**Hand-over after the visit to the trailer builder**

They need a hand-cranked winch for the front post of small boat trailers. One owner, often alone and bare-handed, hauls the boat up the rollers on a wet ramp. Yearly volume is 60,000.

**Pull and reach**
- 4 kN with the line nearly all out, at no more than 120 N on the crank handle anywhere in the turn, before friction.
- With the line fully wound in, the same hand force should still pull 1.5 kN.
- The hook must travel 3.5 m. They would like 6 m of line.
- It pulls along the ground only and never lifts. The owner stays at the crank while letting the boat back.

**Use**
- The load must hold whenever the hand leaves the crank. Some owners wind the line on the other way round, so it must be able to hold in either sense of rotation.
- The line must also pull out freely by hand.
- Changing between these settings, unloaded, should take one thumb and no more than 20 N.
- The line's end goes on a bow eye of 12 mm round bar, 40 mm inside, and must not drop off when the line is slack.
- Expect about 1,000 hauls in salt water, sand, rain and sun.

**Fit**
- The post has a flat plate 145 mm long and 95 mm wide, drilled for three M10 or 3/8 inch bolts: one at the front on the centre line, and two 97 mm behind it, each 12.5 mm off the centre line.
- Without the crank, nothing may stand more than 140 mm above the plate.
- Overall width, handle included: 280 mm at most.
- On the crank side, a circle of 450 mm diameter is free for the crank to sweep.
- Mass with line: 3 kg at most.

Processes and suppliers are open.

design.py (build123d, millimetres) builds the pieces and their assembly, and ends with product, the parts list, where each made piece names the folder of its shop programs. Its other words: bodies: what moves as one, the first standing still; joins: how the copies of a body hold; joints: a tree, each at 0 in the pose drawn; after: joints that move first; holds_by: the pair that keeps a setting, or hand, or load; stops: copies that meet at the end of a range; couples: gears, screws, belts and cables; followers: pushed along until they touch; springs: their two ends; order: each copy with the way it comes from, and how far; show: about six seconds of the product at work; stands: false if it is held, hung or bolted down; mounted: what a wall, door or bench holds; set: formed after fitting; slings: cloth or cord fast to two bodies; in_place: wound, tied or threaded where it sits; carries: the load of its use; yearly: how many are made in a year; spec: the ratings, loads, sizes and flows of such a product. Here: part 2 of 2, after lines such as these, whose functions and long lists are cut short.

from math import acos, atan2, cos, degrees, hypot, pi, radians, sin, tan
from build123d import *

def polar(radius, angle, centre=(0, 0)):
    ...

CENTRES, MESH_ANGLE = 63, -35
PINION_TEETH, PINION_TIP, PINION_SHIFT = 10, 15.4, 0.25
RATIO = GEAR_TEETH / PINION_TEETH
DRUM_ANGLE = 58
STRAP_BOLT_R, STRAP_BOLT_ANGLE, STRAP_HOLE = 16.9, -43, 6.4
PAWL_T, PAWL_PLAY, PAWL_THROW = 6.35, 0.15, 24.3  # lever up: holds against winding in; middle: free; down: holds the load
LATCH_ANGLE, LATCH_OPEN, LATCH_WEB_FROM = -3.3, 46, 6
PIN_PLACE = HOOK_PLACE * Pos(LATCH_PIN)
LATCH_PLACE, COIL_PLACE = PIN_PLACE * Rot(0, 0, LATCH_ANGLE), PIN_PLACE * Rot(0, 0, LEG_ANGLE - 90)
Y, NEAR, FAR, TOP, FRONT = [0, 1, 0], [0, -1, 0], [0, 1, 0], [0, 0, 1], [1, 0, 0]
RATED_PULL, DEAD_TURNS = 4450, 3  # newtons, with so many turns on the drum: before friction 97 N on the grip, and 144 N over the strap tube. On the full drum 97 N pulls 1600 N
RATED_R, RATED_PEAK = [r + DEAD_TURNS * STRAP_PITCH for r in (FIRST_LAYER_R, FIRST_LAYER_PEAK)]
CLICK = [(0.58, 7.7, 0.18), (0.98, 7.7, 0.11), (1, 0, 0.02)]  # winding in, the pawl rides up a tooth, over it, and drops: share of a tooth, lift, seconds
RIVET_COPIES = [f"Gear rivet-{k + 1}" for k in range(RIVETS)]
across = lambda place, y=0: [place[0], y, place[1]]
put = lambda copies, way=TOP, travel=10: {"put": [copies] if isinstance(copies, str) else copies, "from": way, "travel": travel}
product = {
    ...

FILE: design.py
    "order": [
        put("Frame-1"), put("Bush housing-1", NEAR, 10), put("Near bush-1", NEAR, 12), put("Far bush-1", NEAR, 10),  # a flat ram lands on the housing, and so stops the near bush flush
        put("Latch plate-1", FAR, 10), put("Short spacer-1", FAR, 10),  # the plate's window holds the short spacer until the bolt is through
        {"group": "ratchet", "steps": [put("Long spacer-1"), put("Pawl-1", NEAR, 10)]},
        put("@ratchet", FRONT, 60), put("Pivot bolt-1", NEAR, 100), put("Pivot nut-1", FAR, 12),  # the frame now has its final width
        put("Pawl spring-1", FAR, 15),  # its lower end is fed through the wall and bent down, and it is stretched onto the tab
        {"put": ["Pinion-1"], "path": [[0, 10, 0], [0, 0, 70]]}, put("Shaft sleeve-1", TOP, 70), put("Drive shaft-1", NEAR, 100), put("E-clip-1", FRONT, 20),
        # The teeth, the pawl's cam and neck, the latch plate's ring and the hub's bore get waterproof grease
        {"group": "drum", "steps": [put("Hub-1"), put("Gear flange-1", NEAR, 20), put("Plain flange-1", FAR, 20), put("Drum gear-1", NEAR, 15), put(RIVET_COPIES, NEAR, 15),
                                    put("Strap tube-1", across(polar(1, DRUM_ANGLE + STRAP_BOLT_ANGLE)), 45),
                                    {"put": ["Strap coil-1"], "in_place": "wound"},  # its inner loop goes in with the tube; the turns are cranked on last
                                    put("Strap bolt-1", FAR, 70), put("Strap nut-1", NEAR, 12), put("Axle sleeve-1", FAR, 80)]},
        put("@drum", across(polar(1, 180 + MESH_ANGLE)), 80), put("Axle bolt-1", NEAR, 105), put("Axle nut-1", FAR, 20),
        {"group": "hook", "steps": [put("Hook-1"), put("Latch spring-1", NEAR, 15), {"put": ["Hook latch-1"], "path": [LATCH_PLACE.x_axis.direction * -12, LATCH_PLACE.y_axis.direction * -20]},
                                    put("Latch rivet-1", PIN_PLACE.z_axis.direction, 20)]},
        put("@hook", FRONT, 30), {"put": ["Strap end-1"], "in_place": "threaded"},  # it comes sewn to the hook, which is passed under the long spacer
        {"group": "handle", "steps": [put("Grip-1"), put("Grip spindle-1", NEAR, 120), put("Crank arm-1", FAR, 20), put("Grip nut-1", FAR, 12)]},
        put("Crank seat-1", NEAR, 25), put("@handle", NEAR, 25), put("Crank nut-1", NEAR, 15),
    ],
    "show": [{"move": {"pawl": PAWL_THROW}, "seconds": 0.4}, {"move": {"crank": 360}, "seconds": 1.6},
             {"move": {"latch": LATCH_OPEN}, "seconds": 0.4}, {"move": {"latch": 0}, "seconds": 0.2}, {"move": {"pawl": 2 * PAWL_THROW}, "seconds": 0.4},
             *[{"move": {"crank": 360 - (tooth + share) * 360 / PINION_TEETH, "pawl": 2 * PAWL_THROW - lift}, "seconds": seconds, "steady": True}
               for tooth in range(PINION_TEETH) for share, lift, seconds in CLICK]],
    "stops": [{"joint": "pawl", "at": at, "between": ["Pawl-1", "Pinion-1"]} for at in (0, 2 * PAWL_THROW)]
             + [{"joint": "latch", "at": at, "between": ["Hook latch-1", "Hook-1"]} for at in (0, LATCH_OPEN)],
    "carries": [{"on": ["Hook-1"], "newtons": RATED_PULL, "way": FRONT}],
    "spec": {"work": [{"drive": "crank", "by": "arm", "out": "drum", "travel": 360 / RATIO, "newtons": RATED_PULL * RATED_R}],
             "loads": [{"joint": "drum", "newton_metres": RATED_PULL * RATED_PEAK / 1000}], "grams": 2630},
    "stands": False, "mounted": ["Frame-1"],
}
